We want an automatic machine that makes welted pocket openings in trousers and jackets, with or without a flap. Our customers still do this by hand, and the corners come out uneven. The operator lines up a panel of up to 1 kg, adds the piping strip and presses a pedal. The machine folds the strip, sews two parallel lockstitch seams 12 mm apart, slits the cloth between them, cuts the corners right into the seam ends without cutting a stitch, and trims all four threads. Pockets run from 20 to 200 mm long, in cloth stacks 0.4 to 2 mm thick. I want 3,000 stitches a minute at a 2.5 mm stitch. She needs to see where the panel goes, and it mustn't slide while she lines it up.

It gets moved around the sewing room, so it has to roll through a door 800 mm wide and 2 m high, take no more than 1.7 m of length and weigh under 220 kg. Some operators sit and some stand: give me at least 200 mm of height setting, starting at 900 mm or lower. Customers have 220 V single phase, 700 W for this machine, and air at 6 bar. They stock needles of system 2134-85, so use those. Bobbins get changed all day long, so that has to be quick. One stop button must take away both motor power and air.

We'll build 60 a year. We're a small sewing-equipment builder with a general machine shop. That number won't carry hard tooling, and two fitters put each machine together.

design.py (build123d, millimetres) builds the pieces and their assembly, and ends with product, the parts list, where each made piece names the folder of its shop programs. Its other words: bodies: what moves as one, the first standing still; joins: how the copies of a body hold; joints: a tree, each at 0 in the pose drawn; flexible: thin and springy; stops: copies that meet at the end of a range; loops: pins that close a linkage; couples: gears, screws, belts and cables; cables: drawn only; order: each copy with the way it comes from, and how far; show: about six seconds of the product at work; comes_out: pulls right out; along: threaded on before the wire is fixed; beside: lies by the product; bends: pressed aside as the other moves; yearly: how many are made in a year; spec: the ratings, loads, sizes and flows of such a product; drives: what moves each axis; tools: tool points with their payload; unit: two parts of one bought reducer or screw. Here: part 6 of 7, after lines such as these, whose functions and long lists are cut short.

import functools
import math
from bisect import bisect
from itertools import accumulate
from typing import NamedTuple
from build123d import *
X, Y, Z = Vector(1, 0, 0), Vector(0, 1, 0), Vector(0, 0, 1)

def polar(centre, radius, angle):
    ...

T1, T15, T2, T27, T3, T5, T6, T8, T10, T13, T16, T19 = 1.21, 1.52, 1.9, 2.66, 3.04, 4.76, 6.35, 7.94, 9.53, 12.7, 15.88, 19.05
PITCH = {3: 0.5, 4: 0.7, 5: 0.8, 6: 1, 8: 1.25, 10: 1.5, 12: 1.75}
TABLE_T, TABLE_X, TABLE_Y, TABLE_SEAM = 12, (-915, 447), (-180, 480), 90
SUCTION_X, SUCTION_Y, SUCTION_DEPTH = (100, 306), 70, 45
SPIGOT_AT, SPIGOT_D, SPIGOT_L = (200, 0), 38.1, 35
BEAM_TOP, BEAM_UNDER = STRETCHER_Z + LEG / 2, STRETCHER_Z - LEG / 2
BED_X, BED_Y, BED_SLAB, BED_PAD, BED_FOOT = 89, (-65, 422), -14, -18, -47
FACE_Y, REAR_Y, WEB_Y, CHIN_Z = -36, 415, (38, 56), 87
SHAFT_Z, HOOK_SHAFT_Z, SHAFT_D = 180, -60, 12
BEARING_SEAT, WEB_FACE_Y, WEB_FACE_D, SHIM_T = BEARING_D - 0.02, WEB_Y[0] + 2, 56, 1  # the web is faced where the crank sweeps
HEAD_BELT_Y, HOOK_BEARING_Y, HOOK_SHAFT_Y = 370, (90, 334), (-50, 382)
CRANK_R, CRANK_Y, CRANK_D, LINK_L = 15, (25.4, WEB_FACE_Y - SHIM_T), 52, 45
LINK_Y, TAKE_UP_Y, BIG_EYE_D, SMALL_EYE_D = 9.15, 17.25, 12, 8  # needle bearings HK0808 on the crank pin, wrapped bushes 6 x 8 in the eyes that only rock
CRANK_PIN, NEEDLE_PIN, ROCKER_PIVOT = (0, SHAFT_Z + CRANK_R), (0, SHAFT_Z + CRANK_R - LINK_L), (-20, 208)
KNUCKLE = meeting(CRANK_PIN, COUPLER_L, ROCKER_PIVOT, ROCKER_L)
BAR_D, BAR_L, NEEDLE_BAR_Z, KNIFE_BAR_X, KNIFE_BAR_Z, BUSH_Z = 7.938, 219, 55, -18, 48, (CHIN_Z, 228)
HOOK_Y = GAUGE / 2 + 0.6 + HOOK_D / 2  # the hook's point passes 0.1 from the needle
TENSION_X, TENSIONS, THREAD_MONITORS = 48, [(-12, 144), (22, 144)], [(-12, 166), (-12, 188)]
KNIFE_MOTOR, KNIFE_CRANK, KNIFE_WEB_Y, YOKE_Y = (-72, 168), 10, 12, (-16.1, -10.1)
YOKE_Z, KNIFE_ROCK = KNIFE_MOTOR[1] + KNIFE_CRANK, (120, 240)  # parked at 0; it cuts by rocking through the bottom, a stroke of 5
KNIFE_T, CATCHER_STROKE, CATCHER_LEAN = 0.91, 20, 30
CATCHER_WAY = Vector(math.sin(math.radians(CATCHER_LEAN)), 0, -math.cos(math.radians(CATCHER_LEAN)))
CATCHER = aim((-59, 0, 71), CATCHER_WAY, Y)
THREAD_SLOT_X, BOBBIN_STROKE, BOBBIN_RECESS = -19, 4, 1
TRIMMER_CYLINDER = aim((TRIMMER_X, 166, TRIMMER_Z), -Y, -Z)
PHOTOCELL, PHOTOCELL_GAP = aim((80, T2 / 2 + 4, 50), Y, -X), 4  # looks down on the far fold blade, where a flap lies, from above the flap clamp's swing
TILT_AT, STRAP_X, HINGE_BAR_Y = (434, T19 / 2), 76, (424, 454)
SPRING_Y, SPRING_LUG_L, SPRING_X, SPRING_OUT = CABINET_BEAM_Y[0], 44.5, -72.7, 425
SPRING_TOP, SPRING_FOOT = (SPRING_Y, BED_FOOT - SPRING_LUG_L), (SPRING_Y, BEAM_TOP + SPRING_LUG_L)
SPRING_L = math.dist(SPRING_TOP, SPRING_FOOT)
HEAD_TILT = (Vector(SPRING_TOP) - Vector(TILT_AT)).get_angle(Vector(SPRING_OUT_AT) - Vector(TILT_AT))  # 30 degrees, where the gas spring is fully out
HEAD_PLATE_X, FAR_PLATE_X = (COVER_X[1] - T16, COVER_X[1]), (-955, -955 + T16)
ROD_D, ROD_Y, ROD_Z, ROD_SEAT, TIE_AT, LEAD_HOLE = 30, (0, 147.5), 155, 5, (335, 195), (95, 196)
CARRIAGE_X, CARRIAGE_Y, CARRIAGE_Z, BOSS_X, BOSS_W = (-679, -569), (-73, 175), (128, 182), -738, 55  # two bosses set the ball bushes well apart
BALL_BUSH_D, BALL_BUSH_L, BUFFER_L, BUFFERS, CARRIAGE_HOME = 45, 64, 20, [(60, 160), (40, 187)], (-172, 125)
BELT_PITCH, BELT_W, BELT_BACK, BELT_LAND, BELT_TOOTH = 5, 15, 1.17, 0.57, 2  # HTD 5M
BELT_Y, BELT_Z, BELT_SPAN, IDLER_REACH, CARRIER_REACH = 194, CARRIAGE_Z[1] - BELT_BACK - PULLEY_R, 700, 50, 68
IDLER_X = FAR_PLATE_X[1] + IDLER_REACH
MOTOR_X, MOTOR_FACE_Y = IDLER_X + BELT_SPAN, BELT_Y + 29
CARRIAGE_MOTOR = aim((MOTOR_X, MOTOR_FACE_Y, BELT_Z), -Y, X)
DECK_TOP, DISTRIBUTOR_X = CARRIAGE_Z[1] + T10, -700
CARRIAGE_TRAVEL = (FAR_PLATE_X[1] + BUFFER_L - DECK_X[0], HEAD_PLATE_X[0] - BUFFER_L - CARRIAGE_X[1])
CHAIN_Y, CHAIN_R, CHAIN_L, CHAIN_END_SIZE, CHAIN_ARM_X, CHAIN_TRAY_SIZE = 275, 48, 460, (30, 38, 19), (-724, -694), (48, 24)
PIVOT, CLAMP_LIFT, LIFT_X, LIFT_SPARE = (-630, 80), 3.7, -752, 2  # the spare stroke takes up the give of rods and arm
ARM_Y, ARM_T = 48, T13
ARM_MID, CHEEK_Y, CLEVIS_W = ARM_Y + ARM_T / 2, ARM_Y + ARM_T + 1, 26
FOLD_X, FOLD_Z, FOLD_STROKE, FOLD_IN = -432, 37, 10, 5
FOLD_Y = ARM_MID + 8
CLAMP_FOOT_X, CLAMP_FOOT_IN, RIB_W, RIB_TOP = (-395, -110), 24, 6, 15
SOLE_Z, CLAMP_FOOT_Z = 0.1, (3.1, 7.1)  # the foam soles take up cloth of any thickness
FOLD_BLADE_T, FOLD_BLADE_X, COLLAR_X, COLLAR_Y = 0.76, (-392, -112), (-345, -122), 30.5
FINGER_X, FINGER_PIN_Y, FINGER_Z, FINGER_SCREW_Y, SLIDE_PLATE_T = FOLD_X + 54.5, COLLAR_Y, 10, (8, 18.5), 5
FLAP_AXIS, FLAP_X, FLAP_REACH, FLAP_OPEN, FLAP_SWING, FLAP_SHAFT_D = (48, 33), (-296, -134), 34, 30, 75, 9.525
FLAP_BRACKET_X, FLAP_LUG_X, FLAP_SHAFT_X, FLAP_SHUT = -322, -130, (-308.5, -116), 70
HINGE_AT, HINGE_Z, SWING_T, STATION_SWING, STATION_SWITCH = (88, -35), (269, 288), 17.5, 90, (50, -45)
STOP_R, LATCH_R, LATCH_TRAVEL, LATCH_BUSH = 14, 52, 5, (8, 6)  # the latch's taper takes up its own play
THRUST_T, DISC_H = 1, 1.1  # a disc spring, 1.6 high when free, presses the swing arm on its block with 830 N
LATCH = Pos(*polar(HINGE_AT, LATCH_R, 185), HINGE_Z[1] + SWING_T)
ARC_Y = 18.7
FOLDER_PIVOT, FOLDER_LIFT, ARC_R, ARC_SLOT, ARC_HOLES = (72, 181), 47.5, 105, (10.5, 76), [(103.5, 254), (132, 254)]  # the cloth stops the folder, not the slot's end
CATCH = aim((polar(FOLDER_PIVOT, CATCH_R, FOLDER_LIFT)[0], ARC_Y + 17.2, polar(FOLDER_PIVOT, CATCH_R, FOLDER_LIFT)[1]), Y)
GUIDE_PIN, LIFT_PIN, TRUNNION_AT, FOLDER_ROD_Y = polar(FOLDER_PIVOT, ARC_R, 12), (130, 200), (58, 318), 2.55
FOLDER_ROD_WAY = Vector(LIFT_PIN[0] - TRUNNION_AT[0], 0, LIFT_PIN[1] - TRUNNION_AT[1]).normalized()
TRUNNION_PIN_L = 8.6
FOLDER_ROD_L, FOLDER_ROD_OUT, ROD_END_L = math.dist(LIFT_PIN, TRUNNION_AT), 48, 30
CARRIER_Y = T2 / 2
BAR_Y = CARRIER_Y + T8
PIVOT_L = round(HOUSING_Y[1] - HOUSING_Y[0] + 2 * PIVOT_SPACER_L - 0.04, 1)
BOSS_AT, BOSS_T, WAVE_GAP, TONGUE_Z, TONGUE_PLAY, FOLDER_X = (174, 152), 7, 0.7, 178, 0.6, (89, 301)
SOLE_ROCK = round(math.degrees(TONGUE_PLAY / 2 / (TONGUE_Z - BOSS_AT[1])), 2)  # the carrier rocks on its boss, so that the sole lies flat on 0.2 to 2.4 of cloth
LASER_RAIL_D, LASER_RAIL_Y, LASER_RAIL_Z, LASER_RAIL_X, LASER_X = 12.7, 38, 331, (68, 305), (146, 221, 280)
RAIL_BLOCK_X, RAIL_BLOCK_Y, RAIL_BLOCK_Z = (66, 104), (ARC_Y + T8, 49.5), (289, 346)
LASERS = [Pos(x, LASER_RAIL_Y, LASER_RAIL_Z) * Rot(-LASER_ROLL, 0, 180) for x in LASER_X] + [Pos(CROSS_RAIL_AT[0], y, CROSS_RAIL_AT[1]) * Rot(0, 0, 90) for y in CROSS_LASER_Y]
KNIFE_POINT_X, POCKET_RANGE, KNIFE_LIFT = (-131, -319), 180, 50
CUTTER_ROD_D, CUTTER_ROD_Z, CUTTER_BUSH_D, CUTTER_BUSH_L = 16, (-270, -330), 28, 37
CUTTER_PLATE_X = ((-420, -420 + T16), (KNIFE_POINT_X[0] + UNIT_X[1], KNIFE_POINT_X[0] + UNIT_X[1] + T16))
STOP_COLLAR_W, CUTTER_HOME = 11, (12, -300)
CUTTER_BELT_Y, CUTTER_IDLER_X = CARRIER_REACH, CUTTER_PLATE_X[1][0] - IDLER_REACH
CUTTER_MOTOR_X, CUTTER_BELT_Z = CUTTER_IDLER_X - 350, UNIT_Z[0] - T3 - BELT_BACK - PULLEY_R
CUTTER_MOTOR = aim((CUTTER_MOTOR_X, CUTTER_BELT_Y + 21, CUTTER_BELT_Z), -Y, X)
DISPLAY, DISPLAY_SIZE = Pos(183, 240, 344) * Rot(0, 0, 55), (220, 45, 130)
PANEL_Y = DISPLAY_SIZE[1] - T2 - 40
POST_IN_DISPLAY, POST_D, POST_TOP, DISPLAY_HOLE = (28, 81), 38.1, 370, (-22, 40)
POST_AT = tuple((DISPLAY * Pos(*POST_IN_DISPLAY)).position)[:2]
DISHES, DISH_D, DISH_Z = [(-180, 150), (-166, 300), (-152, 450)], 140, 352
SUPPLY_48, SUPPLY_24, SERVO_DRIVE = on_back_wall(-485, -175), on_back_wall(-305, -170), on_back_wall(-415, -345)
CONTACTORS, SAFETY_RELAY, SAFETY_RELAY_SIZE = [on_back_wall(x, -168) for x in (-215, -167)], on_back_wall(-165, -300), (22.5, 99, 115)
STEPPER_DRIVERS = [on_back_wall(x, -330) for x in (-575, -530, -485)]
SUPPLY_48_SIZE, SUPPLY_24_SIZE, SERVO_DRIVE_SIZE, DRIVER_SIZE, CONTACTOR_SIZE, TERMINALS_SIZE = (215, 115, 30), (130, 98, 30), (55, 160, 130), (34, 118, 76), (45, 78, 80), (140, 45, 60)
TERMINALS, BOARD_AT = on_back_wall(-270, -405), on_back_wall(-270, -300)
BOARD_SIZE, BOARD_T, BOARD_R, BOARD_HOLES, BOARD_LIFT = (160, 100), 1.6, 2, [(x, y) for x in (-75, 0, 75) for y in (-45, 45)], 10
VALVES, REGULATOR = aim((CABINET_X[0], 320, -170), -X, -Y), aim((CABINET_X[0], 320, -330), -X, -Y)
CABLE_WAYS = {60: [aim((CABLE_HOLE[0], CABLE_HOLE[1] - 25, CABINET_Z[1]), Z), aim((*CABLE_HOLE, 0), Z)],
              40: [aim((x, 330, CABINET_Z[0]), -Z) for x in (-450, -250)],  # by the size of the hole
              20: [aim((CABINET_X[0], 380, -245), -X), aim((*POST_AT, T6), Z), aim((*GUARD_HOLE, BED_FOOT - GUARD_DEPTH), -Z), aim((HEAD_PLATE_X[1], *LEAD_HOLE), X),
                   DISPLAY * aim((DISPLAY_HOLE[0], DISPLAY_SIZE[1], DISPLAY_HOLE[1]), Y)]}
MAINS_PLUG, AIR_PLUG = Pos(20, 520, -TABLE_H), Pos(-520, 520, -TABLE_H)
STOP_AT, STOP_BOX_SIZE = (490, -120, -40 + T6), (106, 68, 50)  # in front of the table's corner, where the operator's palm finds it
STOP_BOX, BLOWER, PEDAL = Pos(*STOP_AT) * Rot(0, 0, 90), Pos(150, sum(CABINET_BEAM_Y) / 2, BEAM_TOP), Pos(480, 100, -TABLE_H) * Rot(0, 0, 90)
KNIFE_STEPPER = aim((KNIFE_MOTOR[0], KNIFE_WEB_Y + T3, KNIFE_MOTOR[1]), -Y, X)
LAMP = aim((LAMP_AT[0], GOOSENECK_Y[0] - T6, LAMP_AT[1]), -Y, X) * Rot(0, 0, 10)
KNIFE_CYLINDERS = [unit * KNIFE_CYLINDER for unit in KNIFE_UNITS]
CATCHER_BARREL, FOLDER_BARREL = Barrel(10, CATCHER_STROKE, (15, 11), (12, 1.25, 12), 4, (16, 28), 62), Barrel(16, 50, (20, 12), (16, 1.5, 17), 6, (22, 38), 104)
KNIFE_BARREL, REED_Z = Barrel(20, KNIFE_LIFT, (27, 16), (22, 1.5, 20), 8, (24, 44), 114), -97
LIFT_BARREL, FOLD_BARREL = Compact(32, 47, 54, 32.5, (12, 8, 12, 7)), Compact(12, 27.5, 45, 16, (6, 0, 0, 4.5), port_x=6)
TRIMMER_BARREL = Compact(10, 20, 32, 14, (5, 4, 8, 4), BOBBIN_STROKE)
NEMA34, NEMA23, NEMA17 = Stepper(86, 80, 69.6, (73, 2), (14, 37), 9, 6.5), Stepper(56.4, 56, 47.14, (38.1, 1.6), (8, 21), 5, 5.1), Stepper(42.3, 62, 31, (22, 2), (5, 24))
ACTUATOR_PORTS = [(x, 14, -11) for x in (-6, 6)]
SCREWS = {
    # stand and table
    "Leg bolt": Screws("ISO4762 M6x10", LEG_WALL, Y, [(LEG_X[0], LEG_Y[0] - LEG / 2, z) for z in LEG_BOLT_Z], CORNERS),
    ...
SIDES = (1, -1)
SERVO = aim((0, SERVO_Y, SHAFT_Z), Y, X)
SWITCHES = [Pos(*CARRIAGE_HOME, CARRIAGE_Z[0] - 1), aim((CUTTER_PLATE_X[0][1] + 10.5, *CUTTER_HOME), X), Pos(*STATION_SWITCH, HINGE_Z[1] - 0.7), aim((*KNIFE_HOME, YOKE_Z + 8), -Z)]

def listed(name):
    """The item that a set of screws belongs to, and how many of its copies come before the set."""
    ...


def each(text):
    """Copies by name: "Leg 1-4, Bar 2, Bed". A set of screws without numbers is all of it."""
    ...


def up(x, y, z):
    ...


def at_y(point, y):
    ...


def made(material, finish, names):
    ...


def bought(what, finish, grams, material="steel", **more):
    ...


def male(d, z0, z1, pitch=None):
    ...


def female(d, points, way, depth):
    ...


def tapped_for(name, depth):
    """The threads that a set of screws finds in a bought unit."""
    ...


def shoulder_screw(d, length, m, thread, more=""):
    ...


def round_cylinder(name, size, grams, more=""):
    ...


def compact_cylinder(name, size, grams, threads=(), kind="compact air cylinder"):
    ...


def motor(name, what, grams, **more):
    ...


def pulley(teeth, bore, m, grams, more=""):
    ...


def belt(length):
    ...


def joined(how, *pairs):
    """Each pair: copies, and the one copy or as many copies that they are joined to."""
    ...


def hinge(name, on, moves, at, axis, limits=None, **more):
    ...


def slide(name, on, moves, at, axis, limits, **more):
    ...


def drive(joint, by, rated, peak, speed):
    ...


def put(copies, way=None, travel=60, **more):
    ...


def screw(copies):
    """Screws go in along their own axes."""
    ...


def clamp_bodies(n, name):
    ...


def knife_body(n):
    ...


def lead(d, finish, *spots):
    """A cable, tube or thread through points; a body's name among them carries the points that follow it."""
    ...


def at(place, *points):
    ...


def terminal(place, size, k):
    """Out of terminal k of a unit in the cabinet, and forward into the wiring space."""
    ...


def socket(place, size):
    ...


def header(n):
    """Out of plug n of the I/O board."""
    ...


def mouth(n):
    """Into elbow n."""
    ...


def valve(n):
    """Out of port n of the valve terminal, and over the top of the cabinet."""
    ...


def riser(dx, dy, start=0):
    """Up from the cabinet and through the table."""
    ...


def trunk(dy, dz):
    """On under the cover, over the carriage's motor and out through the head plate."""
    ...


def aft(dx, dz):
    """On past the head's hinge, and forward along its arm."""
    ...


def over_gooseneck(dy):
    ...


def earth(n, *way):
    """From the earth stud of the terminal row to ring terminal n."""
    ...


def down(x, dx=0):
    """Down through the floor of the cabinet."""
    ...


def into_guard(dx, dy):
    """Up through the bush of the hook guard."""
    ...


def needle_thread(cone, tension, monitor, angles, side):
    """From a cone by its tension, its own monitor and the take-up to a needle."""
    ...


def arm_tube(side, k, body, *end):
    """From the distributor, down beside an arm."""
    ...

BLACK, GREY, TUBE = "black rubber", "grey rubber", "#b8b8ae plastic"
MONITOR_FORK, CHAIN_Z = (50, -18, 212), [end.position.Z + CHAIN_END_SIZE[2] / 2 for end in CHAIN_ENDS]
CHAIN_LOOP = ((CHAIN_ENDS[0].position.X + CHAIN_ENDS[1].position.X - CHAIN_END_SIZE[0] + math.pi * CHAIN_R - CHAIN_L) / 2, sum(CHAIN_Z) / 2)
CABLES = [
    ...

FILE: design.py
    lead(9, BLACK, *terminal(SERVO_DRIVE, SERVO_DRIVE_SIZE, 2), *riser(12, 12), (-255, 435, 75), (-170, 462, 90), "head", *at(SERVO, (-80, 0, 35), (-54, 0, 35))),
    lead(7, BLACK, *terminal(STEPPER_DRIVERS[0], DRIVER_SIZE, -2), *riser(14, 0), (-240, 362, 60), (-196, 322, 130), *at(CARRIAGE_MOTOR, *[(0, y, -NEMA34.length - z) for y, z in ((28, 14), (46, 6), (46.5, -4))])),
    lead(6, BLACK, *terminal(STEPPER_DRIVERS[1], DRIVER_SIZE, -2), *riser(4, 18), *aft(0, 8), (-58, 200, 200), (-68, 105, 214), *socket(KNIFE_STEPPER, NEMA17)[::-1]),
    lead(6, BLACK, *terminal(STEPPER_DRIVERS[2], DRIVER_SIZE, -2), (-460, 375, -380), *down(-450), (-452, 170, -350), *socket(CUTTER_MOTOR, NEMA23)[::-1]),
    lead(3, BLACK, *header("cutter home"), *down(-450, -10), (-505, 150, -330), (-490, 30, -300), (-460, *CUTTER_HOME), (CUTTER_PLATE_X[0][1] - 34.5, *CUTTER_HOME)),
    lead(3, BLACK, *header("carriage home"), *riser(-7, -14), (-290, 325, 55), (-225, 200, 62), (-180, 138, 64), *[(*CARRIAGE_HOME, CARRIAGE_Z[0] - z) for z in (58, 46)]),
    lead(6, BLACK, *header("station"), *riser(7, -12), *trunk(0, 4.5), *over_gooseneck(0), (20, -42, 338), (70, -40, 348), "station", (92, -20, 346), (94, 15, 356), (88, 33, 358), (84, 38, RAIL_BLOCK_Z[1])),
    *[lead(3, BLACK, "station", (84, 38, RAIL_BLOCK_Z[1]), (92, 38, 358), *at(place, (0, -16, 44), (0, -32, 42), (0, -LASER_RAIL_Y, 30), (0, -LASER_RAIL_Y, 20))) for place in LASERS],
    lead(3, BLACK, *header("lamp"), *riser(-12, -8), *trunk(-2, -5.5), *over_gooseneck(-6), (30, -62, 320), (100, -70, 312), (108, -76, 250), *at(LAMP, (0, 45, 6), (0, 20, 6))),
    lead(3, BLACK, *header("photocell"), *riser(0, -14), *aft(5, -2), (-48, 200, 140), (-26, 150, 124), (20, 112, 122), (62, 60, 114), *at(PHOTOCELL, (0, 52, 12), (0, 32, 6))),
    lead(3, BLACK, *header("station switch"), *riser(-16, -2), *trunk(2, -5.5), *over_gooseneck(-4)[:2], (-102, -42, 232), (-66, -48.5, 256), (-20, -48.5, 258), (20, -48.5, 244), (36, -48, 229),
         *[(*STATION_SWITCH, HINGE_Z[1] - z) for z in (55, 45.7)]),
    lead(4, BLACK, *header("thread"), *riser(-2, -6), *aft(6, 4), (-46, 200, 205), (-38, 100, 232), (-32, 40, 249), (-30, -8, 249), (-10, -22, 251), (20, -22, 250), (42, -22, 236), MONITOR_FORK),
    *[lead(2, BLACK, "head", MONITOR_FORK, *way) for way in (
        [(TENSION_X + 4, THREAD_MONITORS[1][0], THREAD_MONITORS[1][1] + 9)], [(50, -26, 188), (TENSION_X + 4, *polar(THREAD_MONITORS[0], 9, 160))],
        [(50, -28, 185), (54, -28, 160), (TENSION_X + 14, *polar(TENSIONS[0], 8, 140))],
        [(50, -31, 185), (54, -31, 150), (TENSION_X + 14, -18, 131), (TENSION_X + 14, 6, 132), (TENSION_X + 14, *polar(TENSIONS[1], 8, 220))])],
    lead(3, BLACK, *header("knife home"), *riser(10, 6), *aft(-5, 12), (-64, 200, 207), (-72, 105, 224), (-68, 20, 250), *at(SWITCHES[3], (0, 0, -58), (0, 0, -45))),
    *[lead(3, BLACK, *header("bobbins"), *down(-250, 6 * side), (-150, 160, -330), (-30, 200, -240), (-34, 295, -170), *into_guard(3, -3 * side),
           (-42 - 3 * side, 295, -76), (-42 - 3 * side, 100, -76), (-40 - 3 * side, side * HOOK_Y + 8, -72), (-20, side * HOOK_Y, -66)) for side in SIDES],
    lead(6, GREY, *header("terminal"), *down(-250, 14), (-20, 190, -420), (40, 230, -180), *[(*POST_AT, z) for z in (-60, -20, 20, POST_TOP - 30, POST_TOP + 4)],
         *at(DISPLAY, (POST_IN_DISPLAY[0] - 25, 80, 52), *[(DISPLAY_HOLE[0], y, DISPLAY_HOLE[1]) for y in (60, 37)], (DISPLAY_HOLE[0], PANEL_Y + 16, 30))),
    lead(3, BLACK, *header("knives"), *down(-250, 9), (-150, 150, -380), (-104, 72, -348), *at(KNIFE_CYLINDERS[0], (-22, 6, REED_Z - 14), (-15, 0, REED_Z))),
    lead(3, BLACK, *header("knives"), (-420, 385, -390), *down(-450, -5), (-520, 120, -380), (-520, -40, -340), "cutter", (-400, -95, -352), *at(KNIFE_CYLINDERS[1], (-22, 12, REED_Z - 18), (-15, 0, REED_Z))),
    earth(1, (-290, 305, -418), (-200, 300, -400), (-152, 288, -392)), earth(2, (-300, 350, -400), (-230, 400, -385)), earth(3, (-310, 322, -412), *down(-250, -3)[1:3], (-235, 250, BEAM_UNDER - 24), (-215, 215, BEAM_UNDER - 14)),
    lead(6, GREY, *terminal(SAFETY_RELAY, SAFETY_RELAY_SIZE, -2), *down(-250, -14), (100, 150, -440), (330, -40, -200), (450, -15, -80), *at(STOP_BOX, (88, 12, 16), (70, 12, 28), (STOP_BOX_SIZE[0] / 2, 12, 28))),
    lead(5, BLACK, *header("pedal"), *down(-250)[:3], (-100, 220, -760), (200, 110, -892), *at(PEDAL, (0, 100, 6), (0, 60, 6))),
    lead(6, GREY, *terminal(TERMINALS, TERMINALS_SIZE, 2), *down(-250, -7), (40, 185, -420), *at(BLOWER, (0, -115, 80), (0, -80, 80))),
    lead(SPIGOT_D, GREY, (*SPIGOT_AT, -TABLE_T - SUCTION_DEPTH - SPIGOT_L), (*SPIGOT_AT, -110), (190, 90, -185), (165, 210, -120), *at(BLOWER, (0, 0, 275), (0, 0, 235))),
    lead(10, "blue plastic", *at(AIR_PLUG, (0, 0, 8), (-40, 0, 8)), (-620, 505, -840), (-650, 470, -520), (-645, 430, -335), *at(REGULATOR, (-60, 30, 22), (-35, 30, 22))),
    lead(8, "blue plastic", *at(REGULATOR, (33, 30, 22), (60, 30, 22)), *at(VALVES, (85, -70, 15), (50, -62, 12), (50, -40, 12))),
    *[lead(4, TUBE, *valve(n), *[(x, *polar((350, -72), 5.5, 36 * n)) for x in (-570, -555)]) for n in range(10)],
    lead(16, BLACK, (-560, 350, -72), (-420, 368, -72), (-335, 388, -62), *riser(-8, 8, 2), (-318, 376, 70), (-350, 325, 126), (-410, 280, 130), *[(x, CHAIN_Y, CHAIN_Z[0]) for x in (-500, -535, -565, -770)],
         *[(x, CHAIN_Y, z) for x, z in (polar(CHAIN_LOOP, CHAIN_R, a) for a in (270, 225, 180))],  # the chain's loop rolls at half the carriage's speed, but is drawn as standing
         "carriage", *[(x, CHAIN_Y, z) for x, z in (polar(CHAIN_LOOP, CHAIN_R, a) for a in (135, 90))], *[(x, CHAIN_Y, CHAIN_Z[1]) for x in CHAIN_ARM_X],
         (-675, CHAIN_Y - 3, CHAIN_Z[1]), (-650, 240, 203), (-678, 170, 203), (-745, 110, 207), (-775, 45, 208), (-745, 4, 204), (DISTRIBUTOR_X - 10, 0, DECK_TOP + 9)),
    *[lead(4, TUBE, "carriage", *[(x, 6 * side - 6, DECK_TOP + 5 + 8 * k) for x in (DISTRIBUTOR_X + 9, -682)], (-672, side * 25 - 6, 214), (-680, side * 55, 210),
           (-686, y + side * 5 * k, 200), (-688, y + side * 5 * k, 176 - 15 * k), (-708, y, 174 - 24 * k), *mouth(n + k))
      for side, y, n in ((1, 106, 1), (-1, -88, 3)) for k in (0, 1)],
    *[arm_tube(1, k, "far clamp", (-450 + 25 * k, 84.5, 76 + 6 * k), *mouth(5 + k)) for k in (0, 1)],
    *[arm_tube(-1, k, "near clamp", (-462, -86 - 6 * k, 22), (-440 + 25 * k, -85 - 6 * k, 4), *mouth(7 + k)) for k in (0, 1)],
    *[arm_tube(1, 2 + k, "far clamp", (-440, 62 + 5 * k, 64), *mouth(9 + k)) for k in (0, 1)],
    *[lead(4, TUBE, *valve(10 + k), (-420, 380 + 5 * k, -74), *riser(-22 + 6 * k, 8 + 11 * k, 2), *trunk(-4.3 + 8.6 * k, -1.5), *over_gooseneck(6 + 5 * k), (22, -36 + 4 * k, 332 + 14 * k),
           (56, -48, 340 + 34 * k), "folder cylinder", *[(38, -46, 410)] * k, *mouth(20 - k)) for k in (0, 1)],
    *[lead(4, TUBE, *valve(12 + k), (-420, 390 + 5 * k, -74), *riser(20, -8 + 16 * k, 2), *aft(-6, 5 * k - 4), (-66, 200, 140 + 5 * k), (-92 - 5 * k, 100, 128), (-102 - 5 * k, 42, 116),
           (-106, 0, 84 + 24 * k), (-106, -36, 80 + 25 * k), *mouth(13 + k)) for k in (0, 1)],
    *[lead(4, TUBE, *valve(14 + k), (-420, 260, -72), (-230, 170, -120), (-110, 110, -230 - 100 * k), *mouth(15 + k)) for k in (0, 1)],
    *[lead(4, TUBE, *valve(16 + k), (-560, 200, -80), (-540, -40, -180), "cutter", (-400, -100, -250 - 100 * k), *mouth(17 + k)) for k in (0, 1)],
    *[lead(4, TUBE, *valve(18 + k), (-420, 296 + 5 * k, -74), (-200, 322 + 5 * k, -76), (-125, 328 + 5 * k, -80), (-85, 326 + 5 * k, -125), (-58, 324 + 5 * k, -152), *into_guard(-3, 5 * k - 2.5),
           (-51, 292, -68 - 5 * k), (-51, 200, -68 - 5 * k), *mouth(11 + k)) for k in (0, 1)],
    needle_thread(DISHES[0], TENSIONS[0], THREAD_MONITORS[1], (190, 130, 60), -1), needle_thread(DISHES[1], TENSIONS[1], THREAD_MONITORS[0], (270, 210, 150, 110), 1)]
HALVES, FOLD_BLADES = (("far", 1, 1), ("near", -1, 2)), ("Fold blade", "Near fold blade")
PALE, CREAM = "#d9d9d0 paint", "#cfcbb4 paint"
HOOK_UNIT, SERVO_UNIT = "hook saddle: sealed bevel gearbox 1:2 with vertical rotary hook, bobbin case, clamp hub and bobbin sensor", "direct-drive sewing servo motor 220 V 550 W with encoder and clamp hub"
CASTOR_UNIT, IDLER_UNIT = "swivel castor with brake, 80 x 30, M12 x 25, 150 kg", "toothed idler HTD 5M, 20 teeth, on ball bearings, bore 8"
RAIL_UNIT, VANE_UNIT, EYE_UNIT = "miniature profile rail 12 x 105 with block", "rotary vane actuator size 10, 90 degrees, 0.3 N m at 6 bar", "female rod end M6, bore 6"
STAY_UNIT, LATCH_UNIT = "lockable gas spring 10/22, stroke 150, 300 N, with release lever", "index plunger M10 x 1 with rest position, taper pin 5"
BEARING_UNIT = "ball bearing 6001-2RS C3, 12 x 28 x 8"  # C3: both its rings are pressed
TENSION_UNIT, STOP_UNIT = "thread tension unit M6 with release solenoid 24 V 2 W", "emergency stop station 106 x 68, 2 NC, with reset button"
DISPLAY_WAY, UNLOCKED, STATION_FREE = Plane(DISPLAY).y_dir, 14 * 360, {"folder": FOLDER_LIFT, "folder catch": LATCH_TRAVEL, "latch": LATCH_TRAVEL}

product = {
    "name": "Automatic pocket welting machine",
    "yearly": 60,
    "pieces": {
        **made("mild steel S235", PALE, "Leg, Inner leg, Castor plate, Long rail, Left cross rail, Right cross rail, Stub rail, Middle rail, Stretcher, Cutter beam, Cabinet beam, Bearer, "
                                        "Stop bracket, Suction spigot, Post foot, Display post"),
        **made("steel DC01", PALE, "Suction box, Hook guard, Chain tray, Tray, Cabinet, Cabinet floor, Cabinet roof, Cabinet door"),
        **made("steel DC01", "#151515 paint", "Display case"),
        **made("steel DC01", "blackened steel", "Knife bracket"),
        **made("phenolic laminate", "#dfe0d6 plastic", "Left table, Right table"),
        **made("stainless steel 304", "polished stainless steel", "Rear slide plate, Front slide plate, Bed plate, Bobbin lid, Folder blade, Folder sole, Folder nose, Nose sole, Laser rail, "
                                                                  "Cross laser rail, Rod extension, Pivot boss, Guide collar, Pivot spacer, Pivot sleeve"),
        **made("stainless steel 420", "polished stainless steel", "Throat plate"),
        **made("stainless steel 304", "blackened steel", "Cloth guide, Flap shaft, Flap plate"),
        **made("cast iron", CREAM, "Head arm, Bed"),
        **made("aluminium 6061-T6", CREAM, "Face plate, Knife cover, Pole arm, Pole collar, Cone spindle"),
        **made("aluminium 3003-H14", CREAM, "Thread dish"),
        **made("mild steel S235", CREAM, "Thread pole, Pole sleeve"),
        **made("aluminium 6061-T6", PALE, "Display panel, Lamp arm"),
        **made("hardened shaft steel", "bright steel", "Arm shaft, Hook shaft, Bar, Pivot shaft"),
        **made("steel C45", "bright steel", "Rocker post, Needle bar stud, Knife dog"),
        **made("steel C45", "blackened steel", "Crank, Knife eccentric, Knife holder, Needle holder, Thread catcher, Blade holder, Clevis"),
        **made("mild steel S235", "zinc steel", "Tie rod, Belt carrier, Hinge bar, Hinge strap, Spring lug"),
        **made("phosphor bronze", "bronze", "Knife yoke"),
        **made("aluminium 7075-T6", "aluminium", "Needle link, Take-up lever, Take-up rocker"),
        **made("tool steel O1", "bright steel", "Centre knife, Corner blade, Opposite corner blade, Catcher knife, Bobbin knife"),
        **made("stainless spring steel 301", "polished stainless steel", "Fold blade, Near fold blade"),
        **{name: {**piece, "flexible": True} for name, piece in made("stainless spring steel 301", "polished stainless steel", "Catcher leaf, Bobbin leaf").items()},
        **made("foam", "black rubber", "Clamp sole"),
        **made("aluminium 6061-T6", "#b4b4ac aluminium", "Bearing flange, Bearing block, Catcher block, Nose holder, Head plate, Far plate, Head foot, Far foot, Motor plate, Idler plate, Belt clamp, "
               "Carriage, Deck, Cheek, Arm hub, Far clamp foot, Near clamp foot, Fold finger, Gooseneck, Hinge block, Swing arm, Trunnion, Folder bar, Folder carrier, Rail block, Laser clamp, "
               "Left cutter plate, Right cutter plate, Cutter motor plate, Knife carriage, Knife slider, Knife lug, Display clamp, Pole holder, Switch holder, Pivot housing"),
        **made("aluminium 6061-T6", "#6c6d66 aluminium", "Clamp arm"),
        **made("aluminium 6061-T6", "#141414 aluminium", "Handwheel, Arc plate, Flap bracket, Flap lug"),
        **made("acrylic", "#14161a plastic", "Cover, Cover grip"),
        **made("FR4", "green", "IO board"),
        **{listed(name)[0]: bought(f"knurled thumb screw M{screws.m} x {screws.length}", "black plastic", 14 if screws.m == 6 else 9, threads=[male(screws.m, 0, -screws.length)]) if "DIN653" in screws.size else {"bought": screws.size, "finish": "zinc steel"}
           for name, screws in SCREWS.items()},
        **{name.replace("bolt", "nut"): {"bought": f"ISO4032 M{screws.m}"} for name, screws in SCREWS.items() if screws.nut},
        "Bearing inner ring": bought(BEARING_UNIT, "bright steel", 7), "Bearing outer ring": bought(BEARING_UNIT, "bright steel", 15),
        "Pivot inner ring": {"bought": "BEARING 6801"}, "Pivot outer ring": {"bought": "BEARING 6801"},
        "Needle bearing": bought("caged needle bush 8 x 12 x 8, 2.7 kN", "bright steel", 2.7), "Shaft shim": bought("shim ring 12 x 16 x 1, DIN 988", "bright steel", 0.7),
        "Arm washer": {"bought": "DIN137 M12"}, "Boss washer": {"bought": "DIN137 M10"}, "Catch nut": {"bought": "ISO4035 M10x1"}, "Pillar dowel": {"bought": "ISO2338 6x20"},
        "Disc spring": bought("disc spring 25 x 12.2 x 0.9, 1.6 high when free, 830 N as fitted", "blackened steel", 2.6, "spring steel"), "Thrust washer": bought("hardened thrust washer AS1226, 12 x 26 x 1", "bright steel", 3),
        "Stop pin": bought("hardened dowel pin 5 x 16, ISO 8734", "bright steel", 2.4), "Clevis pin": {"bought": "ISO2338 8x26"}, "Finger pin": {"bought": "ISO2338 4x12"},
        "Switch nut": {"bought": "ISO4035 M8x1"}, "Knife rod nut": {"bought": "ISO4035 M8"}, "Rest nut": {"bought": "ISO4035 M6"}, "Folder rod nut": {"bought": "ISO4035 M6"},
        "Rod end stud": {"bought": "ROD M6x20"}, "Clinch nut": {"bought": "CLINCH M4"}, "Mains gland": {"bought": "GLAND M16"},
        "Gland nut": bought("gland lock nut M16 x 1.5", "grey plastic", 2, "PA6", threads=female(16, [(0, 0, 0)], Z, 5)),
        "Castor fork": bought(CASTOR_UNIT, "zinc steel", 300, threads=[male(12, 0, 25)]), "Castor wheel": bought(CASTOR_UNIT, "grey plastic", 150, "PA6"),
        "Tube plug": bought("ribbed plug for square tube 38.1 x 4.8", "black plastic", 7, "LDPE"),
        **{f"{size} cable bush": bought(f"push-in cable bush for hole {d}", "black plastic", d / 10, "LDPE") for size, d in zip(("Large", "Medium", "Small"), CABLE_WAYS)},
        **{f"{size} cable seal": bought(f"slit foam insert for cable bush {d}", "black rubber", d / 30, "foam") for size, d in zip(("Large", "Medium"), CABLE_WAYS)},
        "Filter mat": bought("filter mat G2, 330 x 60 x 5, self-adhesive rim", "white plastic", 3, "foam"),
        "Post cap": bought("ribbed plug for round tube 38.1, with cable hole 16", "black plastic", 6, "LDPE"), "Pole cap": bought("ribbed plug for round tube 19", "black plastic", 2, "LDPE"),
        "Thread eyelet": bought("ceramic thread eyelet 3.5 x 6.5 x 6", "white plastic", 0.5, "ceramic"), "Take-up eyelet": bought("ceramic thread eyelet 2.5 x 4 x 7.5", "white plastic", 0.2, "ceramic"),
        "Face plug": bought("rubber blanking plug 9", "black rubber", 1, "rubber"), "Oiler": bought("wick oiler with hinged lid, M6", "nickel", 14, "brass", threads=[male(6, 0, -9)]),
        "Sewing motor": bought(SERVO_UNIT, "black paint", 1500, "aluminium"), "Sewing motor rotor": bought(SERVO_UNIT, "bright steel", 650),
        **motor("Carriage", "stepper motor NEMA 34, 4.5 N m, 48 V 5.6 A", (1750, 550)),
        **motor("Cutter", "stepper motor NEMA 23, 1.2 N m, 48 V 2.8 A", (540, 160)),
        **motor("Knife", "stepper motor NEMA 17 with encoder, 0.55 N m, 48 V 2 A", (330, 90), threads=tapped_for("Knife motor screw", 4.5)),
        "Head pulley": pulley(24, SHAFT_D, 5, 55), "Hook pulley": pulley(24, SHAFT_D, 5, 52, ", without flanges"),
        "Carriage pulley": pulley(20, NEMA34.shaft[0], 4, 34), "Cutter pulley": pulley(20, NEMA23.shaft[0], 4, 42),
        "Head belt": belt(600), "Carriage belt": belt(1500), "Cutter belt": belt(800),
        "Idler": bought(IDLER_UNIT, "aluminium", 32, "aluminium"), "Idler hub": bought(IDLER_UNIT, "bright steel", 28),
        "Hook box": bought(HOOK_UNIT, "dark grey paint", 330), "Hook box input": bought(HOOK_UNIT, "bright steel", 70), "Hook": bought(HOOK_UNIT, "chrome", 60),
        "Bobbin case": bought(HOOK_UNIT, "chrome", 25),
        "Crank pin": shoulder_screw(8, 16.4, 6, 9, ", hardened and ground, 60 HRC"), "Link pin": shoulder_screw(6, 8.3, 4, 6), "Station pin": shoulder_screw(12, SWING_T + THRUST_T + DISC_H, 10, 14),
        "Folder pivot": shoulder_screw(12, PIVOT_L, 8, 9), "Carrier tongue screw": shoulder_screw(8, 8.2, 6, 9),
        "Eccentric pin": shoulder_screw(5, 6.2, 4, 6), "Guide pin": shoulder_screw(12, 8.4, 8, 9), "Trunnion pin": shoulder_screw(8, TRUNNION_PIN_L, 5, 6), "Lift pin": shoulder_screw(6, 11, 5, 8),
        "Tilt pin": shoulder_screw(10, 13, 8, 12), "Upper spring pin": shoulder_screw(8, 10.2, 6, 9), "Lower spring pin": shoulder_screw(8, 20.2, 6, 9),
        "Gas spring tube": bought(STAY_UNIT, "black paint", 207), "Gas spring rod": bought(STAY_UNIT, "chrome", 247),
        "Latch body": bought(LATCH_UNIT, "blackened steel", 12, threads=[male(10, -1, -17, 1)]), "Latch pin": bought(LATCH_UNIT, "black plastic", 10),
        "Latch bush": bought("hardened taper bush 8 x 6 for index pin 5", "bright steel", 1.7),
        "Trunnion bush": bought("wrapped bush 8 x 10 x 6, PTFE-lined", "bronze", 1.2),
        "Bar bush": bought("sintered bush 8 x 12 x 16", "bronze", 7, "sintered bronze"),
        "Arm bush": bought("flanged wrapped bush 12 x 14 x 12, PTFE-lined", "bronze", 4.5), "Link bush": bought("wrapped bush 6 x 8 x 6, PTFE-lined", "bronze", 1),
        "Needle": bought("sewing needle, system 2134-85, Nm 100", "chrome", 0.5),
        "Thread tension": bought(TENSION_UNIT, "chrome", 38, threads=[male(6, 0, -12)]), "Tension knob": bought(TENSION_UNIT, "black plastic", 4, "PA6"),
        "Thread monitor": bought("thread monitor 24 V, M6", "chrome", 16, threads=[male(6, 0, -12)]),
        "Thread guide": bought("thread guide, eye 4, stem 4 x 17", "chrome", 2.5),
        **round_cylinder("Catcher", CATCHER_BARREL, (34, 10), ", non-rotating"), **round_cylinder("Folder", FOLDER_BARREL, (80, 33)), **round_cylinder("Knife", KNIFE_BARREL, (166, 65), ", with reed switch"),
        **compact_cylinder("Lift", LIFT_BARREL, (261, 60), tapped_for("Lift cylinder screw", 16)), **compact_cylinder("Fold", FOLD_BARREL, (90, 50), kind="air cylinder with a slide table on a ball rail"),
        **compact_cylinder("Trimmer", TRIMMER_BARREL, (32, 8)),
        "Flap actuator": bought(VANE_UNIT, "black paint", 38, "aluminium", threads=[*female(3, [(x, 0, 0) for x in (-11, 11)], -Z, 7), *female(5, ACTUATOR_PORTS, -Y, 5)]),
        "Flap actuator shaft": bought(VANE_UNIT, "bright steel", 8),
        "Elbow": bought("push-in swivel elbow M5 for tube 4", "nickel", 4, "brass", threads=[male(5, 0, -3.5)]),
        "Throttle elbow": bought("push-in elbow M5 for tube 4 with one-way throttle for the air that leaves the cylinder", "nickel", 6, "brass", threads=[male(5, 0, -3.5)]),
        "Air distributor": bought("multi-tube connector block, 10 tubes of 4", "black plastic", 40, "PA6"),
        **{f"{end} chain end": bought(f"{end.lower()} end bracket for energy chain 15 x 25, R48", "black plastic", 12, "PA6") for end in ("Fixed", "Moving")},
        "Guide rod": bought("hardened shaft 30 h6 x 811, M8 in both ends", "chrome", 4490,
                            threads=female(8, [(FAR_PLATE_X[1] - ROD_SEAT, 0, ROD_Z)], X, 17) + female(8, [(HEAD_PLATE_X[0] + ROD_SEAT, 0, ROD_Z)], -X, 17)),
        "Cutter rod": bought("hardened shaft 16 h6 x 357, M8 in both ends", "chrome", 550,
                             threads=female(8, [(CUTTER_PLATE_X[0][1] - ROD_SEAT, 0, 0)], X, 17) + female(8, [(CUTTER_PLATE_X[1][0] + ROD_SEAT, 0, 0)], -X, 17)),
        "Carriage ball bush": bought("linear ball bush 30 x 45 x 64, 1570 N, with wipers", "bright steel", 250), "Cutter ball bush": bought("linear ball bush 16 x 28 x 37, with wipers", "bright steel", 69),
        "Stop collar": bought("shaft collar 16 x 34 x 11, tapped M6", "blackened steel", 58, threads=female(6, [(CUTTER_ROD_D / 2, 0, STOP_COLLAR_W / 2)], X, 9)),
        "Buffer": bought("rubber stop buffer 20 x 20, M6 x 15", "black rubber", 14, "rubber", threads=[male(6, 0, -15)]),
        "Proximity switch": bought("inductive proximity switch M8, 24 V PNP, 2 mm on all metals", "nickel", 12, "brass", threads=[male(8, 0, -40, 1)]),
        "Pivot washer": bought("thick washer 6.4 x 22 x 3, DIN 7349", "zinc steel", 8),
        "Ball knob": bought("ball knob 40 with stud M8 x 16", "white plastic", 50, "bakelite", threads=[male(8, 0, -16)]),
        "Photocell": bought("reflex photocell 24 V", "black plastic", 12, "ABS"), "Photocell spacer": bought("spacer sleeve 3.4 x 7 x 4", "aluminium", 0.3, "aluminium"),
        "Leaf spacer": bought("spacer sleeve 3.4 x 8 x 2", "bright steel", 0.6),
        "Needle lamp": bought("LED sewing lamp 24 V 1 W", "black plastic", 14, "aluminium"),
        "Rod end": bought(EYE_UNIT, "zinc steel", 19.6, threads=female(6, [(0, 0, -ROD_END_L)], Z, 14)), "Rod end ball": bought(EYE_UNIT, "chrome", 5.4),
        "Laser": bought("marking laser 10 x 50, 24 V 1 mW", "nickel", 20, "brass"),
        "Knife rail": bought(RAIL_UNIT, "bright steel", 68),
        "Knife rail block": bought(RAIL_UNIT, "bright steel", 34, threads=tapped_for("Slider screw", 4.5)),
        "Panel spacer": bought("hexagon standoff M3 x 40", "nickel", 7, "brass", threads=female(3, [(0, 0, 0)], Z, 40)),
        "Board standoff": bought("hexagon standoff M3 x 10", "nickel", 2, "brass", threads=female(3, [(0, 0, 0)], Z, BOARD_LIFT)),
        "Tray spacer": bought("spacer sleeve 5.5 x 12 x 24", "aluminium", 6, "aluminium"),
        "Screen": bought("LCD terminal module 240 x 128, 24 V, RS-232, with keypad input", "#1b1f1c plastic", 160, "ABS"),
        "Keypad": bought("membrane keypad, 13 keys", "#b9bcb6 plastic", 6, "PET"),
        "Cone core": bought("cone of sewing thread, 5000 m", "#e8b800 plastic", 18, "PP", prop=True), "Cone thread": bought("cone of sewing thread, 5000 m", "#121212 plastic", 140, "PET", prop=True),
        "Spool core": bought("spool of bobbin thread, 1000 m", "#e8b800 plastic", 8, "PP", prop=True), "Spool thread": bought("spool of bobbin thread, 1000 m", "#121212 plastic", 20, "PET", prop=True),
        "Mains plug": bought("mains plug CEE 7/7, 16 A", "black plastic", 45, "PVC"), "Air plug": bought("air coupling plug, size 7.2, for tube 10", "nickel", 30, "brass"),
        "Ring terminal": bought("ring terminal M5 for 1.5 mm2", "nickel", 0.8, "copper"),
        "Motor supply": bought("enclosed power supply 48 V 350 W", "aluminium", 760, "aluminium", threads=tapped_for("Motor supply screw", 8)),
        "Control supply": bought("enclosed power supply 24 V 100 W", "aluminium", 340, "aluminium", threads=tapped_for("Control supply screw", 8)),
        "Servo drive": bought("servo drive 220 V 750 W", "dark grey plastic", 1100, "aluminium", threads=tapped_for("Servo drive screw", 8)),
        "Stepper driver": bought("stepper driver 48 V 5.6 A", "black paint", 280, "aluminium", threads=tapped_for("Stepper driver screw", 8)),
        "Contactor": bought("contactor 12 A, coil 24 V, with mirror contact", "grey plastic", 480, "PA6", threads=tapped_for("Contactor screw", 8)),
        "Safety relay": bought("two-channel safety relay 24 V with monitored reset, 2 NO 6 A and signal contact", "yellow plastic", 210, "PA6", threads=tapped_for("Safety relay screw", 8)),
        "Terminal row": bought("terminal row with fuse 10 A, mains filter, blower relay and earth stud", "grey plastic", 450, "PA6", threads=tapped_for("Terminal screw", 8)),
        "Valve terminal": bought("valve terminal, ten 5/2 valves 24 V 1 W with exhaust throttles", "aluminium", 1150, "aluminium", threads=tapped_for("Valve terminal screw", 8)),
        "Air regulator": bought("filter regulator with gauge and dump valve 24 V, 6 bar", "dark grey plastic", 520, "aluminium", threads=tapped_for("Regulator screw", 8)),
        "Main switch": bought("main switch 2-pole 16 A, centre mounting 22", "grey plastic", 110, "PA6", threads=[male(22, -T15, 9 - T15, 1.5)]),
        "Main switch handle": bought("red handle for main switch, M22 x 1.5", "red plastic", 30, "PA6", threads=female(22, [(0, 0, 0)], Z, 9)),
        "Stop box": bought(STOP_UNIT, "yellow plastic", 220, "PC"), "Stop button": bought(STOP_UNIT, "red plastic", 20, "PC"),
        "Blower": bought("side-channel blower 220 V 200 W", "grey paint", 7000, "aluminium"),
        "Pedal": bought("double foot switch 150 x 120", "black paint", 650)},
    "bodies": {
        "frame": [],

        "head": each("Head arm, Bed, Pillar bolt, Pillar dowel 1-2, Bed plate, Bed plate screw, Throat plate, Throat plate screw, Bobbin lid 1-2, Hook guard, Hook guard screw, Small cable bush 3, "
                     "Hinge strap 1-2, Hinge strap screw, Spring lug 1, Spring lug screw 1-2, Upper spring pin, Face plate, Knife cover, Face screw, Face plug 1-2, Oiler, Bearing outer ring 1-4, "
                     "Bearing flange, Sewing motor, Servo screw, Head belt, Bearing block 1-2, Bearing block screw, Hook box 1-2, Bobbin case 1-2, Hook box screw, Rocker post, Link pin 1, Bar bush 1-4, "
                     "Thread tension 1-2, Tension knob 1-2, Thread monitor 1-2, Thread guide 1-4, Knife bracket, Knife bracket screw, Knife motor, Knife motor screw, Proximity switch 4, Switch nut 4-5, "
                     "Catcher block, Catcher block screw, Catcher cylinder, Catcher knife, Catcher knife screw, Catcher leaf, Catcher leaf screw, Elbow 13-14, Trimmer cylinder, Trimmer screw, "
                     "Elbow 11-12, Bobbin leaf, Leaf spacer, Nose holder, Nose holder screw, Folder nose, Nose sole, Nose screw, Photocell, Photocell spacer 1-2, Photocell bolt, Photocell nut 1-2"),
        "spring tube": each("Gas spring tube"), "spring rod": each("Gas spring rod"), "head lock": each("Head lock"), "latch": each("Latch pin 1"), "catch": each("Latch pin 2"),
        "carriage": each("Carriage, Carriage ball bush 1-4, Deck, Deck screw, Cheek 1-2, Cheek screw, Air distributor, Distributor screw, Lift cylinder 1-2, Lift cylinder screw, Elbow 1-4, "
                         "Pivot shaft, Pivot washer 1-2, Pivot screw, Arm washer, Belt carrier 1, Carrier screw, Belt clamp 1, Belt clamp screw 1-4, Moving chain end, Chain end screw"),
        **clamp_bodies(1, "far"), **clamp_bodies(2, "near"),
        "flap": each("Flap actuator shaft, Flap shaft, Flap plate, Flap set screw"),
        "carriage rotor": each("Carriage motor rotor, Carriage pulley, Carriage pulley set screw"), "carriage idler": each("Idler 1"),
        "station": each("Swing arm, Latch body 1-2, Catch nut, Arc plate, Arc plate screw, Trunnion bush, Pivot housing, Housing screw, Pivot outer ring 1-2, Rail block, Rail block screw, Laser rail, "
                        "Rail set screw, Cross laser rail, Cross rail set screw, Laser clamp 1-5, Laser clamp screw, Laser 1-5, Laser set screw"),
        "folder": each("Folder bar, Folder pivot, Pivot inner ring 1-2, Pivot spacer 1-2, Pivot sleeve, Guide pin, Lift pin, Rod end ball, Pivot boss, Boss washer, Boss screw, Carrier tongue screw"),
        "folder carrier": each("Folder carrier, Folder blade, Folder sole, Folder blade screw"),
        "folder cylinder": each("Trunnion, Trunnion pin, Folder cylinder, Elbow 19, Throttle elbow"), "folder rod": each("Folder rod, Folder rod nut, Rod extension, Rod end stud, Rod end"),
        "arm shaft": each("Arm shaft, Bearing inner ring 1-2, Shaft shim 1-2, Sewing motor rotor, Handwheel, Handwheel set screw, Head pulley, Head pulley set screw 1, Crank, Crank set screw, Crank pin"),
        "needle link": each("Needle link, Needle bearing 1, Link bush 1"), "take-up": each("Take-up lever, Needle bearing 2, Take-up eyelet, Link pin 2"), "rocker": each("Take-up rocker, Link bush 2-3"),
        "needle bar": each("Bar 1, Needle bar stud, Needle bar set screw, Needle holder, Needle holder screw, Needle 1-2, Needle set screw"),
        "hook shaft": each("Hook shaft, Bearing inner ring 3-4, Hook pulley, Head pulley set screw 2, Hook box input 1-2"), "far hook": each("Hook 1"), "near hook": each("Hook 2"),
        "knife crank": each("Knife motor rotor, Knife eccentric, Eccentric set screw, Eccentric pin"),
        "knife bar": each("Bar 2, Knife yoke, Yoke screw, Knife holder, Knife holder screw, Centre knife, Centre knife screw"),
        "thread catcher": each("Catcher rod, Thread catcher"), "bobbin knife": each("Trimmer rod, Knife dog, Bobbin knife, Bobbin knife screw"),
        "cutter": each("Knife carriage 2, Cutter ball bush 3-4, Knife rail 2, Knife rail screw 3-4, Knife cylinder 2, Elbow 17-18, Belt carrier 2, Cutter carrier screw, Belt clamp 2, Belt clamp screw 5-8"),
        "cutter rotor": each("Cutter motor rotor, Cutter pulley, Cutter pulley set screw"), "cutter idler": each("Idler 2"),
        "fixed knife": knife_body(1), "moving knife": knife_body(2)},
    "joins": [
        *joined("weld", ("Leg 1-2", "Left cross rail"), ("Leg 3-4", "Right cross rail"), ("Leg 1-2", "Stretcher 1"), ("Leg 3-4", "Stretcher 2"), ("Long rail 1-2", "Left cross rail"),
                ("Long rail 1-2", "Right cross rail"), ("Cutter beam, Cabinet beam 1-2", "Stretcher 1"), ("Cutter beam, Cabinet beam 1-2", "Stretcher 2"), ("Middle rail, Long rail 2", "Stub rail"),
                ("Middle rail", "Left cross rail"), ("Bearer", "Long rail"), ("Castor plate 1-4", "Inner leg 1-4"), ("Suction spigot", "Suction box"), ("Flap plate", "Flap shaft"),
                ("Folder sole", "Folder blade"), ("Nose sole", "Folder nose"), ("Stop bracket", "Right cross rail"), ("Display post", "Post foot"), ("Cabinet floor, Cabinet roof", "Cabinet")),
        *joined("press", ("Tube plug 1-2", "Left cross rail"), ("Tube plug 3-4", "Right cross rail"), ("Tube plug 5", "Stub rail"), ("Face plug 1-2", "Face plate"), ("Clinch nut 1-4", "Cabinet"),
                ("Large cable bush", "Cabinet roof"), ("Medium cable bush 1-2", "Cabinet floor"), ("Small cable bush 1", "Cabinet"), ("Small cable bush 2", "Post foot"), ("Small cable bush 3", "Hook guard"),
                ("Small cable bush 4", "Head plate"), ("Small cable bush 5", "Display case"), ("Large cable bush 2", "Left table"), ("Post cap", "Display post"), ("Pole cap", "Thread pole 2"),
                ("Bar bush 1-4, Bearing outer ring 1", "Head arm"), ("Bearing outer ring 2", "Bearing flange"), ("Bearing outer ring 3-4", "Bearing block 1-2"),
                ("Bearing inner ring 1-2", "Arm shaft"), ("Bearing inner ring 3-4", "Hook shaft"),
                ("Needle bearing 1, Link bush 1", "Needle link"), ("Needle bearing 2", "Take-up lever"), ("Link bush 2-3", "Take-up rocker"), ("Pillar dowel 1-2", "Bed"),
                ("Trunnion bush", "Arc plate"), ("Arm hub 1-2", "Clamp arm 1-2"), ("Arm bush 1-2", "Arm hub 1"), ("Arm bush 3-4", "Arm hub 2"), ("Clevis pin 1-2", "Clevis 1-2"),
                ("Finger pin 1-2", "Fold finger 1-2"), ("Stop pin, Latch bush", "Hinge block"), ("Pivot outer ring 1-2", "Pivot housing"),
                ("Large cable seal", "Large cable bush"), ("Medium cable seal 1-2", "Medium cable bush 1-2")),
        *joined("clamp", ("Sewing motor rotor", "Arm shaft"), ("Hook box input 1-2", "Hook shaft"), ("Display clamp", "Display post"), ("Laser clamp 1-3", "Laser rail"), ("Laser clamp 4-5", "Cross laser rail")),
        *joined("glue", ("Clamp sole 1-2", "Far clamp foot, Near clamp foot"), ("Screen, Keypad", "Display panel"), ("Cover grip", "Cover"), ("Thread eyelet 1-3", "Pole arm 2"), ("Filter mat 1-2", "Cabinet door"),
                ("Carriage ball bush 1-4", "Carriage"), ("Cutter ball bush 1-2", "Knife carriage 1"), ("Cutter ball bush 3-4", "Knife carriage 2"),  # with retaining compound
                ("Rocker post, Thread guide 1-2, Thread guide 4", "Head arm"), ("Thread guide 3", "Nose holder"), ("Take-up eyelet", "Take-up lever")),
        *joined("rests", ("Cone core 1-2", "Thread dish 1-2"), ("Spool thread", "Cover"), ("Bobbin lid 1-2", "Bed"))],
    "joints": [
        slide("carriage", "frame", "carriage", up(CARRIAGE_X[0], 0, ROD_Z), X, CARRIAGE_TRAVEL),
        hinge("carriage rotor", "frame", "carriage rotor", up(MOTOR_X, BELT_Y, BELT_Z), Y), hinge("carriage idler", "frame", "carriage idler", up(IDLER_X, BELT_Y, BELT_Z), Y),
        *[joint for name, side, _ in HALVES for joint in (
            hinge(f"{name} clamp", "carriage", f"{name} clamp", at_y(PIVOT, side * ARM_MID), -Y, (0, CLAMP_LIFT)),
            slide(f"{name} lift rod", "carriage", f"{name} lift rod", up(LIFT_X, side * ARM_MID, CARRIAGE_Z[0]), -Z, (-LIFT_SPARE, LIFT_BARREL.stroke - LIFT_SPARE)),
            slide(f"{name} fold", f"{name} clamp", f"{name} fold rod", up(FINGER_X, side * FOLD_Y, FOLD_Z), X, (0, FOLD_STROKE)),
            slide(f"{name} fold blade", f"{name} clamp", f"{name} fold blade", up(COLLAR_X[0], side * COLLAR_Y, CLAMP_FOOT_Z[1]), Vector(FOLD_STROKE, -side * FOLD_IN).normalized(),
                  (0, math.hypot(FOLD_STROKE, FOLD_IN))))],
        hinge("flap", "far clamp", "flap", up(FLAP_BRACKET_X, *FLAP_AXIS), X, (0, FLAP_SWING)),
        hinge("station", "frame", "station", up(*HINGE_AT, HINGE_Z[1]), Z, (-STATION_SWING, 0), holds_by=each("Latch pin 1, Latch bush"), after=STATION_FREE),
        slide("latch", "station", "latch", up(*LATCH.position), Z, (0, LATCH_TRAVEL), holds_by="hand"),  # its own spring, inside, pushes it home
        slide("folder catch", "station", "catch", up(*CATCH.position), -Y, (0, LATCH_TRAVEL), holds_by="hand", after={"folder": FOLDER_LIFT}),
        {**hinge("head lock", "head", "head lock", up(*SCREWS["Head lock"].heads[0]), -Z, (0, UNLOCKED)), "type": "screw", "pitch": PITCH[5], "comes_out": True},
        hinge("head", "frame", "head", up(0, *TILT_AT), -X, (0, HEAD_TILT), holds_by=each("Gas spring tube, Gas spring rod"), after={**STATION_FREE, "station": -STATION_SWING, "head lock": UNLOCKED}),
        hinge("spring tube", "head", "spring tube", up(SPRING_X, *SPRING_TOP), X), slide("spring rod", "spring tube", "spring rod", up(SPRING_X, *SPRING_TOP), -Z, (0, SPRING_OUT - SPRING_L)),
        hinge("folder", "station", "folder", at_y(FOLDER_PIVOT, BAR_Y), -Y, (0, FOLDER_LIFT)),
        hinge("sole rock", "folder", "folder carrier", at_y(BOSS_AT, CARRIER_Y), Y, (-SOLE_ROCK, SOLE_ROCK), holds_by=each("Boss washer, Folder carrier"), after={"folder": FOLDER_LIFT}),
        hinge("folder cylinder", "station", "folder cylinder", at_y(TRUNNION_AT, ARC_Y), Y, (-10, 10)),
        slide("folder rod", "folder cylinder", "folder rod", at_y(TRUNNION_AT, FOLDER_ROD_Y), FOLDER_ROD_WAY, (-FOLDER_ROD_OUT, FOLDER_BARREL.stroke - FOLDER_ROD_OUT)),
        hinge("arm shaft", "head", "arm shaft", up(0, WEB_FACE_Y, SHAFT_Z), Y),
        hinge("needle link", "arm shaft", "needle link", at_y(CRANK_PIN, LINK_Y), Y), hinge("take-up", "arm shaft", "take-up", at_y(CRANK_PIN, TAKE_UP_Y), Y),
        hinge("rocker", "head", "rocker", at_y(ROCKER_PIVOT, LINK_Y), Y), slide("needle bar", "head", "needle bar", up(0, 0, CHIN_Z), -Z, (0, 2 * CRANK_R)),
        hinge("hook shaft", "head", "hook shaft", up(0, HOOK_BEARING_Y[0], HOOK_SHAFT_Z), Y),
        *[hinge(f"{name} hook", "head", f"{name} hook", up(0, side * HOOK_Y, BED_PAD), Z) for name, side, _ in HALVES],
        hinge("centre knife", "head", "knife crank", at_y(KNIFE_MOTOR, 0), Y, (0, KNIFE_ROCK[1])), slide("knife bar", "head", "knife bar", up(KNIFE_BAR_X, 0, CHIN_Z), -Z, (0, 2 * KNIFE_CRANK)),
        slide("thread catcher", "head", "thread catcher", up(*CATCHER.position), CATCHER_WAY, (0, CATCHER_STROKE)),
        slide("bobbin knife", "head", "bobbin knife", up(*TRIMMER_CYLINDER.position), -Y, (0, BOBBIN_STROKE)),
        slide("pocket length", "frame", "cutter", up(KNIFE_POINT_X[1], 0, CUTTER_ROD_Z[0]), X, (0, POCKET_RANGE)),
        hinge("cutter rotor", "frame", "cutter rotor", up(CUTTER_MOTOR_X, CUTTER_BELT_Y, CUTTER_BELT_Z), Y),
        hinge("cutter idler", "frame", "cutter idler", up(CUTTER_IDLER_X, CUTTER_BELT_Y, CUTTER_BELT_Z), Y),
        slide("fixed knife", "frame", "fixed knife", up(*KNIFE_CYLINDERS[0].position), Z, (0, KNIFE_LIFT)),
        slide("moving knife", "cutter", "moving knife", up(*KNIFE_CYLINDERS[1].position), Z, (0, KNIFE_LIFT))],
    "stops": [{"joint": joint, "at": at, "between": each(pair)} for joint, at, pair in (
        ("carriage", CARRIAGE_TRAVEL[0], "Deck, Buffer 2"), ("carriage", CARRIAGE_TRAVEL[1], "Carriage, Buffer 1"),
        ("station", 0, "Swing arm, Stop pin"), ("station", -STATION_SWING, "Swing arm, Stop pin"),
        *[(joint, at, f"Latch pin {n}, Latch body {n}") for joint, n in (("latch", 1), ("folder catch", 2)) for at in (0, LATCH_TRAVEL)],
        *[("sole rock", at, "Folder carrier, Carrier tongue screw") for at in (-SOLE_ROCK, SOLE_ROCK)], ("head", 0, "Bed, Rest screw 1"), ("head", HEAD_TILT, "Gas spring rod, Gas spring tube"),
        ("pocket length", 0, "Knife carriage 2, Stop collar 1"), ("pocket length", POCKET_RANGE, "Knife carriage 2, Stop collar 2"),
        *[(joint, at, f"{name} rod {n}, {name} cylinder {n}") for joint, name, n, stroke in (
            ("far fold", "Fold", 1, FOLD_STROKE), ("near fold", "Fold", 2, FOLD_STROKE), ("thread catcher", "Catcher", 1, CATCHER_STROKE), ("bobbin knife", "Trimmer", 1, BOBBIN_STROKE),
            ("fixed knife", "Knife", 1, KNIFE_LIFT), ("moving knife", "Knife", 2, KNIFE_LIFT)) for at in (0, stroke)])],
    "loops": [
        *[loop for name, side, _ in HALVES for loop in (
            {"between": [f"{name} clamp", f"{name} lift rod"], "type": "slot", "at": up(LIFT_X, side * ARM_MID, PIVOT[1]), "axis": list(Y), "along": list(X)},
            {"between": [f"{name} fold blade", f"{name} fold rod"], "type": "slot", "at": up(FINGER_X + T8 / 2, side * FINGER_PIN_Y, CLAMP_FOOT_Z[1] + FOLD_BLADE_T / 2), "axis": list(Z), "along": list(Y)})],
        {"between": ["folder rod", "folder"], "at": at_y(LIFT_PIN, FOLDER_ROD_Y), "axis": list(Y)},
        {"between": ["spring rod", "frame"], "at": up(SPRING_X, *SPRING_FOOT), "axis": list(X)},
        {"between": ["needle link", "needle bar"], "at": at_y(NEEDLE_PIN, LINK_Y + T8 / 2), "axis": list(Y)},
        {"between": ["rocker", "take-up"], "at": at_y(KNUCKLE, LINK_Y + T8 / 2), "axis": list(Y)},
        {"between": ["knife bar", "knife crank"], "type": "slot", "at": up(KNIFE_MOTOR[0], sum(YOKE_Y) / 2, YOKE_Z), "axis": list(Y), "along": list(X)}],
    "bends": [each("Catcher leaf, Thread catcher"), each("Bobbin leaf, Bobbin knife")],
    "couples": [
        {"follows": "hook shaft", "drive": "arm shaft", "between": each("Hook pulley, Head pulley"), "belt": "Head belt-1"},
        *[{"follows": f"{name} hook", "drive": "hook shaft", "ratio": 2, "between": each(f"Hook {n}, Hook box input {n}"), "unit": True} for name, _, n in HALVES],
        {"follows": "carriage rotor", "drive": "carriage", "ratio": 360 / (20 * BELT_PITCH), "between": each("Belt clamp 1, Carriage pulley"), "belt": "Carriage belt-1"},
        {"follows": "carriage idler", "drive": "carriage rotor", "between": each("Idler 1, Carriage pulley"), "belt": "Carriage belt-1"},
        {"follows": "cutter rotor", "drive": "pocket length", "ratio": 360 / (20 * BELT_PITCH), "between": each("Belt clamp 2, Cutter pulley"), "belt": "Cutter belt-1"},
        {"follows": "cutter idler", "drive": "cutter rotor", "between": each("Idler 2, Cutter pulley"), "belt": "Cutter belt-1"}],
    "drives": [
        drive("carriage", "Carriage motor, Carriage motor rotor", 140, 250, 800),
        *[d for name, _, n in HALVES for d in (drive(f"{name} clamp", f"Lift cylinder {n}, Lift rod {n}", 50, 50, 20), drive(f"{name} fold", f"Fold cylinder {n}, Fold rod {n}", 51, 68, 100))],
        drive("flap", "Flap actuator, Flap actuator shaft", 0.3, 0.3, 375), drive("folder", "Folder cylinder, Folder rod", 6, 6, 110),
        drive("arm shaft", "Sewing motor, Sewing motor rotor", 1.75, 5, 18000), drive("centre knife", "Knife motor, Knife motor rotor", 0.27, 0.5, 4500),
        drive("thread catcher", "Catcher cylinder, Catcher rod", 40, 47, 200), drive("bobbin knife", "Trimmer cylinder, Trimmer rod", 35, 47, 100),
        drive("pocket length", "Cutter motor, Cutter motor rotor", 38, 70, 300),
        drive("fixed knife", "Knife cylinder 1, Knife rod 1", 158, 188, 250), drive("moving knife", "Knife cylinder 2, Knife rod 2", 158, 188, 250)],
    "tools": [{"on": "Far clamp foot-1", "at": up(sum(CLAMP_FOOT_X) / 2, (CLAMP_FOOT_IN + ARM_Y) / 2, CLAMP_FOOT_Z[0]), "payload_kg": 1}],
    "cables": CABLES,
    "order": [
        *put("Leg 1-4"), *put("Stretcher 1-2", X), *put("Cutter beam, Cabinet beam 1-2", Z), *put("Left cross rail, Right cross rail", Z), *put("Long rail 1-2", Z), *put("Stub rail", Z),
        *put("Middle rail", Z), *put("Bearer", -Z), *put("Stop bracket", X), *screw("Rest screw"), *put("Rest nut 1-2", -Z, 15), *put("Tube plug 1, Tube plug 3, Tube plug 5", -Y, 20), *put("Tube plug 2, Tube plug 4", Y, 20),
